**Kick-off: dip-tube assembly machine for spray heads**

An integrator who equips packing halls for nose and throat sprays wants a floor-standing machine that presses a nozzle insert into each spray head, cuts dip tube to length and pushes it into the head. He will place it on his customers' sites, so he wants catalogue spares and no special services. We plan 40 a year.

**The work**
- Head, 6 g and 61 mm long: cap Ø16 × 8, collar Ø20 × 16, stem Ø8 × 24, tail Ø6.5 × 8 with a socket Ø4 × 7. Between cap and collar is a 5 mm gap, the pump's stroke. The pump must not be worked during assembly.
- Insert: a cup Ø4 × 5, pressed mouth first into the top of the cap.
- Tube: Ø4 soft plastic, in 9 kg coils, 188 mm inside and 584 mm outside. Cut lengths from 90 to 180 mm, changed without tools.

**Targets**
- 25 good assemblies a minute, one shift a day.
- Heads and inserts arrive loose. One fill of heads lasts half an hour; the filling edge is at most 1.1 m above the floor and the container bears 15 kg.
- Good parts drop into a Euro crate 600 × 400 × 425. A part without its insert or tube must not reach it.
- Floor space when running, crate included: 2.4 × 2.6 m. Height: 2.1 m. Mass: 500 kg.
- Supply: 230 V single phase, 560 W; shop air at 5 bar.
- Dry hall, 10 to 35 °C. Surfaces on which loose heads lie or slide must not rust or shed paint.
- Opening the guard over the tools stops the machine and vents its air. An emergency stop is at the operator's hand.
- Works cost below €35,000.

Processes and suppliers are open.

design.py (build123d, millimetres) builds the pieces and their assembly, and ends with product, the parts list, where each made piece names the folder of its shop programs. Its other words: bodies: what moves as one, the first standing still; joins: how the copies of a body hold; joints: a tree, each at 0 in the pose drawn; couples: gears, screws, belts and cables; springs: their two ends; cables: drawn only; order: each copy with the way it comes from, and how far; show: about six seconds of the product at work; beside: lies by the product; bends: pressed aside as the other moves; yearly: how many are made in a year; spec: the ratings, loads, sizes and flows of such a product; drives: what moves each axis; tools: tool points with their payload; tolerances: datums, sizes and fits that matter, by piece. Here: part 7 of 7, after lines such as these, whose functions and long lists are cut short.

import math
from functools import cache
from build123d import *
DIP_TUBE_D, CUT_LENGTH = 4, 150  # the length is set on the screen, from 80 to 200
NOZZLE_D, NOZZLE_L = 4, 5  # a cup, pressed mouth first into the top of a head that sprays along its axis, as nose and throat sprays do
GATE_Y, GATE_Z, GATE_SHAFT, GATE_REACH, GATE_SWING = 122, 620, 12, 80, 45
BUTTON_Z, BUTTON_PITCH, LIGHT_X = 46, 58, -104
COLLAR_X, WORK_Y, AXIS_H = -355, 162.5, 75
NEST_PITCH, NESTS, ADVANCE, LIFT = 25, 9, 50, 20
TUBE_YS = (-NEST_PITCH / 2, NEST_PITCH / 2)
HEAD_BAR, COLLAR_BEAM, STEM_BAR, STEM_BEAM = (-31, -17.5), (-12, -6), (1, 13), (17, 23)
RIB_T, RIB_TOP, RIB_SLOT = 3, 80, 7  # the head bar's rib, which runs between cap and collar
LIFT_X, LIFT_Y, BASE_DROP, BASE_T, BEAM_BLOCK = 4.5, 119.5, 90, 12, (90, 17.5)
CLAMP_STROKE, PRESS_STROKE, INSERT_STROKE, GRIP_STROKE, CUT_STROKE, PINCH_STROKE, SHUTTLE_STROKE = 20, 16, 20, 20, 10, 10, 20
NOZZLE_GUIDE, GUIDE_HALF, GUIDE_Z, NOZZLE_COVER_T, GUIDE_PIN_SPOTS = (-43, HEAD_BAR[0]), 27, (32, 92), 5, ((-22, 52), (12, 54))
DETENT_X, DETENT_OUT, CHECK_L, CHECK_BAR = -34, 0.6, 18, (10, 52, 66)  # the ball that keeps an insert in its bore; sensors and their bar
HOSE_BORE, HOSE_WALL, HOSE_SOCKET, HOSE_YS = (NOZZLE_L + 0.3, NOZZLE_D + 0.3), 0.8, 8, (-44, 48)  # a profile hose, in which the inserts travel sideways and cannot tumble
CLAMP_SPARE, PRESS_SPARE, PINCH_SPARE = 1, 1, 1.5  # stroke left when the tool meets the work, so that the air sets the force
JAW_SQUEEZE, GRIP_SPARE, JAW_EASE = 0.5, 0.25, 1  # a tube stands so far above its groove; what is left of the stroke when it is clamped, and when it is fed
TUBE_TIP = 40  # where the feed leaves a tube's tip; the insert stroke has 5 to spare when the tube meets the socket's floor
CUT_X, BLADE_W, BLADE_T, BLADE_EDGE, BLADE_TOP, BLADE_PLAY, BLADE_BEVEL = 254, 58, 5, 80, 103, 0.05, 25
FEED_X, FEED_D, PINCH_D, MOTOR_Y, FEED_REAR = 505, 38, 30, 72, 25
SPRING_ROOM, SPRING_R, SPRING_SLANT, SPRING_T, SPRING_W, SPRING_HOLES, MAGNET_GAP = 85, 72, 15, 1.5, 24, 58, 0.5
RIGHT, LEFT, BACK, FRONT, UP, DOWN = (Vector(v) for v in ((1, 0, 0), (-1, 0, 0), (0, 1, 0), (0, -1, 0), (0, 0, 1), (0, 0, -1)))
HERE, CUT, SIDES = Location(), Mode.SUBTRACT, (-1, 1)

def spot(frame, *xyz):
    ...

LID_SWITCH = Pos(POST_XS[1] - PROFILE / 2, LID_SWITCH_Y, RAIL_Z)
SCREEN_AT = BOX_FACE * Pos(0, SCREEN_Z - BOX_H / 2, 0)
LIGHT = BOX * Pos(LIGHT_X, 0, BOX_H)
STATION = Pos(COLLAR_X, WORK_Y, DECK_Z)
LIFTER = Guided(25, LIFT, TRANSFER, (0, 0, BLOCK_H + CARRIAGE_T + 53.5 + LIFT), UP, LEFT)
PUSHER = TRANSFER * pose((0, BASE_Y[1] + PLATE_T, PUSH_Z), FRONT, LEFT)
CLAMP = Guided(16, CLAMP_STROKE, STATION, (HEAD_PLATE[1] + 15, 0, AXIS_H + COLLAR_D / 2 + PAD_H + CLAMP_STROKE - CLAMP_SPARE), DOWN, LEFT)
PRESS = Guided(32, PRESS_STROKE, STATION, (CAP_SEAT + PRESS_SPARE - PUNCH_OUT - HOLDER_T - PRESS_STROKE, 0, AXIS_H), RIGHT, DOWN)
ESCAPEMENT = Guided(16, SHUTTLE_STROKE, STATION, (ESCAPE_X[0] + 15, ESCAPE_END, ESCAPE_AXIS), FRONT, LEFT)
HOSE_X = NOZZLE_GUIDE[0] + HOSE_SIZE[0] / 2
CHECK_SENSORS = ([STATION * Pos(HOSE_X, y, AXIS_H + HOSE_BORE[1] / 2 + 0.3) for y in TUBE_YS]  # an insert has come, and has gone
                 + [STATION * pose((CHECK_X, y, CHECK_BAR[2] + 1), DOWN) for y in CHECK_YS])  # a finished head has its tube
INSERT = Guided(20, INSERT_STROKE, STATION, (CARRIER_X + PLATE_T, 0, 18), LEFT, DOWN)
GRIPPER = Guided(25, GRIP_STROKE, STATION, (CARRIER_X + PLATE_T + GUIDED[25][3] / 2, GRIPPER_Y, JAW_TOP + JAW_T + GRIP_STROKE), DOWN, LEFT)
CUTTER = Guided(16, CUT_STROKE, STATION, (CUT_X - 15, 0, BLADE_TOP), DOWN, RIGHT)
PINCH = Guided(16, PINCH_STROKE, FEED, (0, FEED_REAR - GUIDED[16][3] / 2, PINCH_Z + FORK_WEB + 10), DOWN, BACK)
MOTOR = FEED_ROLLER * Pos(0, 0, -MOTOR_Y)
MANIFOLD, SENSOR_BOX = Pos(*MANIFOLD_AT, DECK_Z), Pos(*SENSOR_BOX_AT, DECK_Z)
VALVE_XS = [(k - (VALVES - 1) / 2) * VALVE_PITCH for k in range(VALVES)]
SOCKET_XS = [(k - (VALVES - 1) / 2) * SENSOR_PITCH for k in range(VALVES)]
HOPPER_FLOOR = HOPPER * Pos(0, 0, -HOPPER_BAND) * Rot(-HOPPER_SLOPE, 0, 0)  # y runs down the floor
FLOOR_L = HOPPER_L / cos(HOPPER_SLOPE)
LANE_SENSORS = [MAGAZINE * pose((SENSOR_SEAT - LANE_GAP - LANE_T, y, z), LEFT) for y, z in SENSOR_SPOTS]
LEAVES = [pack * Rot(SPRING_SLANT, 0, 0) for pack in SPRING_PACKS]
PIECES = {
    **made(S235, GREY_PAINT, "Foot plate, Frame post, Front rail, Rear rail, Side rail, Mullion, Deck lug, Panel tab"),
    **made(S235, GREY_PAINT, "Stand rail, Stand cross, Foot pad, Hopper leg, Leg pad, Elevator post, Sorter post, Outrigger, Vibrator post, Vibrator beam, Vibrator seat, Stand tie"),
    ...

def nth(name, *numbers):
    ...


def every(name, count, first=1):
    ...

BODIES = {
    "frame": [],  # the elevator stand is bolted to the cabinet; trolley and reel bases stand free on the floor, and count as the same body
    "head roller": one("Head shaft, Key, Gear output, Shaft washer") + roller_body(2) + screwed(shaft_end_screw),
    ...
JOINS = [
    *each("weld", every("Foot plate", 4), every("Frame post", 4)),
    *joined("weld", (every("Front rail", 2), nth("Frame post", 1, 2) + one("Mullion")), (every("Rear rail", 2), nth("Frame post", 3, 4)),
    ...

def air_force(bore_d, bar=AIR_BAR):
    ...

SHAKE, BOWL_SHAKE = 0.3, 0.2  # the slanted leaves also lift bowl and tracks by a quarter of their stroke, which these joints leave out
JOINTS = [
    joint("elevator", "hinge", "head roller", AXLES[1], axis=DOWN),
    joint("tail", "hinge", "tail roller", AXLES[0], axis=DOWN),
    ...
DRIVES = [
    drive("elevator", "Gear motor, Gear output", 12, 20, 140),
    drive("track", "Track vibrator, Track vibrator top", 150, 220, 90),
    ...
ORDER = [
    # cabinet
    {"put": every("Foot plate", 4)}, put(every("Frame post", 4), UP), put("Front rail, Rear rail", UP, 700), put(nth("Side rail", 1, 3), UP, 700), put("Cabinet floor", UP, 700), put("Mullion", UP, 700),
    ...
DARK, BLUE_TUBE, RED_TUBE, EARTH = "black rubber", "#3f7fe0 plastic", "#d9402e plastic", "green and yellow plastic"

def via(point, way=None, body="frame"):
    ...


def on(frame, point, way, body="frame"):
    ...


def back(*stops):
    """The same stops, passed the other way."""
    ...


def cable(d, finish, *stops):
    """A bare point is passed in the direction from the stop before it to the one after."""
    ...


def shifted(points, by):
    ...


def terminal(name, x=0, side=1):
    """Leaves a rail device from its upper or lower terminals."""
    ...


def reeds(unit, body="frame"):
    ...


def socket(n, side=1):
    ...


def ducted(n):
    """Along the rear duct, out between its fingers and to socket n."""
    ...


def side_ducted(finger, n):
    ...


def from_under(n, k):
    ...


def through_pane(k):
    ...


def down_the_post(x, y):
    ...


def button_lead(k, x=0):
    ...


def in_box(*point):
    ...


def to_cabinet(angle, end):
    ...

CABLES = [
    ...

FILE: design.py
    cable(8, DARK, on(MOTOR, (0, -28.2, -60), FRONT), via((216, 332, 808), BACK), via((202, 372, 806), BACK), *to_cabinet(-90, terminal("Stepper driver"))),
    cable(9, DARK, on(MANIFOLD, (VALVE_XS[-1] + 10, 15, 17), RIGHT), (0, 425, 762), (150, 428, 790), *to_cabinet(150, terminal("PLC", -20))),
    cable(9, DARK, on(SENSOR_BOX, (SOCKET_XS[-1] + 9, 0, 14), RIGHT), (215, 395, 800), *to_cabinet(30, terminal("PLC", 10))),
    cable(4, DARK, on(LID_SWITCH, (-7, 28, 0), BACK), (350, 220, 880), (270, 400, 830), *to_cabinet(-25, terminal("Safety relay"))),
    cable(7, DARK, on(SCREEN_AT, (0, -40, -32), DOWN, "screen box"), *down_the_post(0, 5), *back(terminal("PLC", 35))),
    cable(6, DARK, button_lead(1, 4), *down_the_post(-5, -3), *back(terminal("PLC", 58))),
    cable(5, DARK, button_lead(3), in_box(45, 5, 50), *down_the_post(5, -3), *back(terminal("Safety relay", 6))),
    *[cable(3, DARK, button_lead(k), in_box((k / 2 - 1) * BUTTON_PITCH, 22, BUTTON_Z + 22), *back(button_lead(1, -4))) for k in (0, 2)],
    cable(4, DARK, on(LIGHT, (0, 0, 0), DOWN, "screen box"), on(LIGHT, (0, 0, -25), DOWN, "screen box"), in_box(-80, 25, 150), *back(button_lead(1))),

    cable(3, DARK, reeds(PRESS), (-470, 215, 840), (-455, 245, 790), *side_ducted(0, 0)),
    *[cable(3, DARK, on(place, (0, 0, 42), UP), *way, *through_pane(k), (-428, 305 + 12 * k, 850), *side_ducted(2 + 2 * k, 1 + k)) for k, (place, way) in enumerate(zip(LANE_SENSORS, (
        [(-436, 610, 1172), (-408, 520, 1130), (-410, 340, 1040)], [(-436, 610, 1076), (-408, 520, 1050), (-412, 345, 1000)], [(-452, 250, 985), (-432, 288, 985)], [(-452, 335, 990), (-428, 300, 990)])))],
    *[cable(2, DARK, on(CHECK_SENSORS[k], (0, 0, CHECK_L), UP), *shifted([(-412, 190, 866), (-414, 260, 850), (-412, 400, 830), (-340, 478, 812)], (-3 * k, 0, 0)), *ducted(9 + k)) for k in (0, 1)],
    *[cable(2, DARK, on(CHECK_SENSORS[2 + k], (0, 0, CHECK_L), UP), *shifted([(-311, 145, 775), (-308, 250, 770), (-230, 315, 775), (-20, 325, 800)], (3 * k, 0, 0)), *socket(4 + k, -1)) for k in (0, 1)],
    cable(3, DARK, reeds(CLAMP), (-306, 215, 872), (-296, 320, 850), (-250, 470, 800), *ducted(5)),
    cable(3, DARK, reeds(ESCAPEMENT), (-260, 480, 830), *ducted(6)),
    cable(3, DARK, reeds(LIFTER, "carriage"), (-245, 290, 690), (-240, 400, 680), *from_under(4, 0), (-240, 470, 790), *ducted(7)),
    cable(3, DARK, on(PUSHER, (-19.75, 12, -55), LEFT), *from_under(4, 1), (-240, 462, 796), *ducted(8)),
    cable(3, DARK, reeds(INSERT), via((-200, 215, 802), BACK), (-100, 300, 800), *socket(0, -1)),
    cable(3, DARK, reeds(GRIPPER, "insert"), (-180, 235, 865), (-90, 290, 830), *socket(1, -1)),
    cable(3, DARK, reeds(CUTTER), (-150, 215, 860), (-60, 280, 840), *socket(2, -1)),
    cable(3, DARK, reeds(PINCH), (105, 150, 885), (70, 270, 850), *socket(3, -1)),
]


def fed(length):
    """Where both rollers stand when so much tube has gone through."""
    return {"feed": round(math.degrees(2 * length / FEED_D)), "pinch roller": round(math.degrees(2 * length / PINCH_D))}


# A tube is fed to its length and cut; the next one pushes it on to its place, whatever that length, and is drawn back to the die. Then the jaws clamp it and push it home.
# The pinch roller stays down while the machine runs. The inserts are blown in while the punches are back.
# The punches press before the clamp comes down and are back before the tubes go in, so that they do not hold a cap whose collar slips.
CYCLE = [(0.3, {"lift": LIFT, "pinch": PINCH_STROKE - PINCH_SPARE}), (0.4, {"advance": ADVANCE, "shuttle": SHUTTLE_STROKE}), (0.3, {"lift": 0}),
         (0.5, {"advance": 0, "gripper": GRIP_STROKE - JAW_EASE, "escapement": SHUTTLE_STROKE, "shuttle": 0}),
         (0.7, {"press": PRESS_STROKE - PRESS_SPARE, **fed(CUT_LENGTH)}), (0.2, {"cutter": CUT_STROKE}), (0.2, {"cutter": 0, "escapement": 0}),
         (0.3, {"press": 0, **fed(CUT_X - TUBE_TIP)}), (0.3, {"clamp": CLAMP_STROKE - CLAMP_SPARE, **fed(CUT_LENGTH)}), (0.2, {"gripper": GRIP_STROKE - GRIP_SPARE}), (0.4, {"insert": INSERT_STROKE}), (0.3, {"gripper": 0}),
         (0.4, {"insert": 0, "clamp": 0, "gate": GATE_SWING}), (0.3, {"lift": LIFT}), (0.4, {"advance": ADVANCE}), (0.3, {"lift": 0}), (0.5, {"advance": 0, "gate": 0, "pinch": 0})]
SHOW = [{"move": {**move, "elevator": round(140 * sum(t for t, _ in CYCLE[:k + 1])), "track": SHAKE * (-1) ** k, "nozzle rail": SHAKE * (-1) ** k, "bowl": BOWL_SHAKE * (-1) ** k}, "seconds": seconds}
        for k, (seconds, move) in enumerate(CYCLE)]

product = {
    "name": "Two-lane dip-tube assembly machine",
    "yearly": 40,
    "pieces": PIECES,
    "bodies": BODIES,
    "joins": JOINS,
    "joints": JOINTS,
    "couples": [{"follows": "tail", "drive": "elevator", "between": nth("Belt roller", 1, 2), "belt": "Cleated belt-1"}],
    "bends": [[name, "Upper jaw-1"] for name in every("Jaw buffer", 2)],
    "springs": [{"copy": f"Leaf spring-{k + 1}", "from": ["frame", list(spot(leaf, 0, 0, -SPRING_HOLES / 2))], "to": ["bowl", list(spot(leaf, 0, 0, SPRING_HOLES / 2))]} for k, leaf in enumerate(LEAVES)],
    "drives": DRIVES,
    "tools": [{"on": "Collar beam-1", "at": list(spot(STATION, sum(COLLAR_BEAM) / 2, LIFT_Y, AXIS_H - LIFT / 2)), "payload_kg": 0.1}],
    "cables": CABLES,
    "order": ORDER,
    # The fitter lines each station up with a gauge pin and reams the dowel holes through both pieces; the programs make them apart
    "tolerances": {"together": [*[["Deck", name] for name in ("Head nest bar", "Stem nest bar", "Pinch plate", "Roller housing")],
                                ["Head nest bar", "Nozzle guide"], ["Jaw carrier", "Lower jaw"]]},
    "beside": ["Crate-1"],
    "show": SHOW,
    "spec": {
        "grams": 400000,
        "volts": 230, "watts": 560,
        "flows": [{"of": "air", "bar": 1, "in": list(spot(STATION, HOSE_X, s * (GUIDE_HALF - HOSE_SOCKET - 1), AXIS_H)), "out": list(spot(STATION, NOZZLE_GUIDE[1] - 0.5, y, AXIS_H)), "bore": NOZZLE_D}
                  for s, y in zip(SIDES, TUBE_YS)],  # the blast that brings the inserts; the cylinders' air stays in bought tubes and units
        "mates": [["Motor plate-1", "NEMA 23"]],
        "loads": [{"on": "Hopper floor-1", "newtons": 150, "way": list(DOWN), "at": list(spot(HOPPER_FLOOR, 0, FLOOR_L / 2, 0))},
                  {"on": "Head nest bar-1", "newtons": air_force(CLAMP.bore), "way": list(DOWN), "at": list(spot(STATION, sum(HEAD_BAR) / 2, 0, 71))},
                  {"on": "Head nest bar-1", "newtons": air_force(PRESS.bore), "way": list(RIGHT), "at": list(spot(STATION, HEAD_BAR[1] - RIB_T, 0, AXIS_H))}],
    },
}
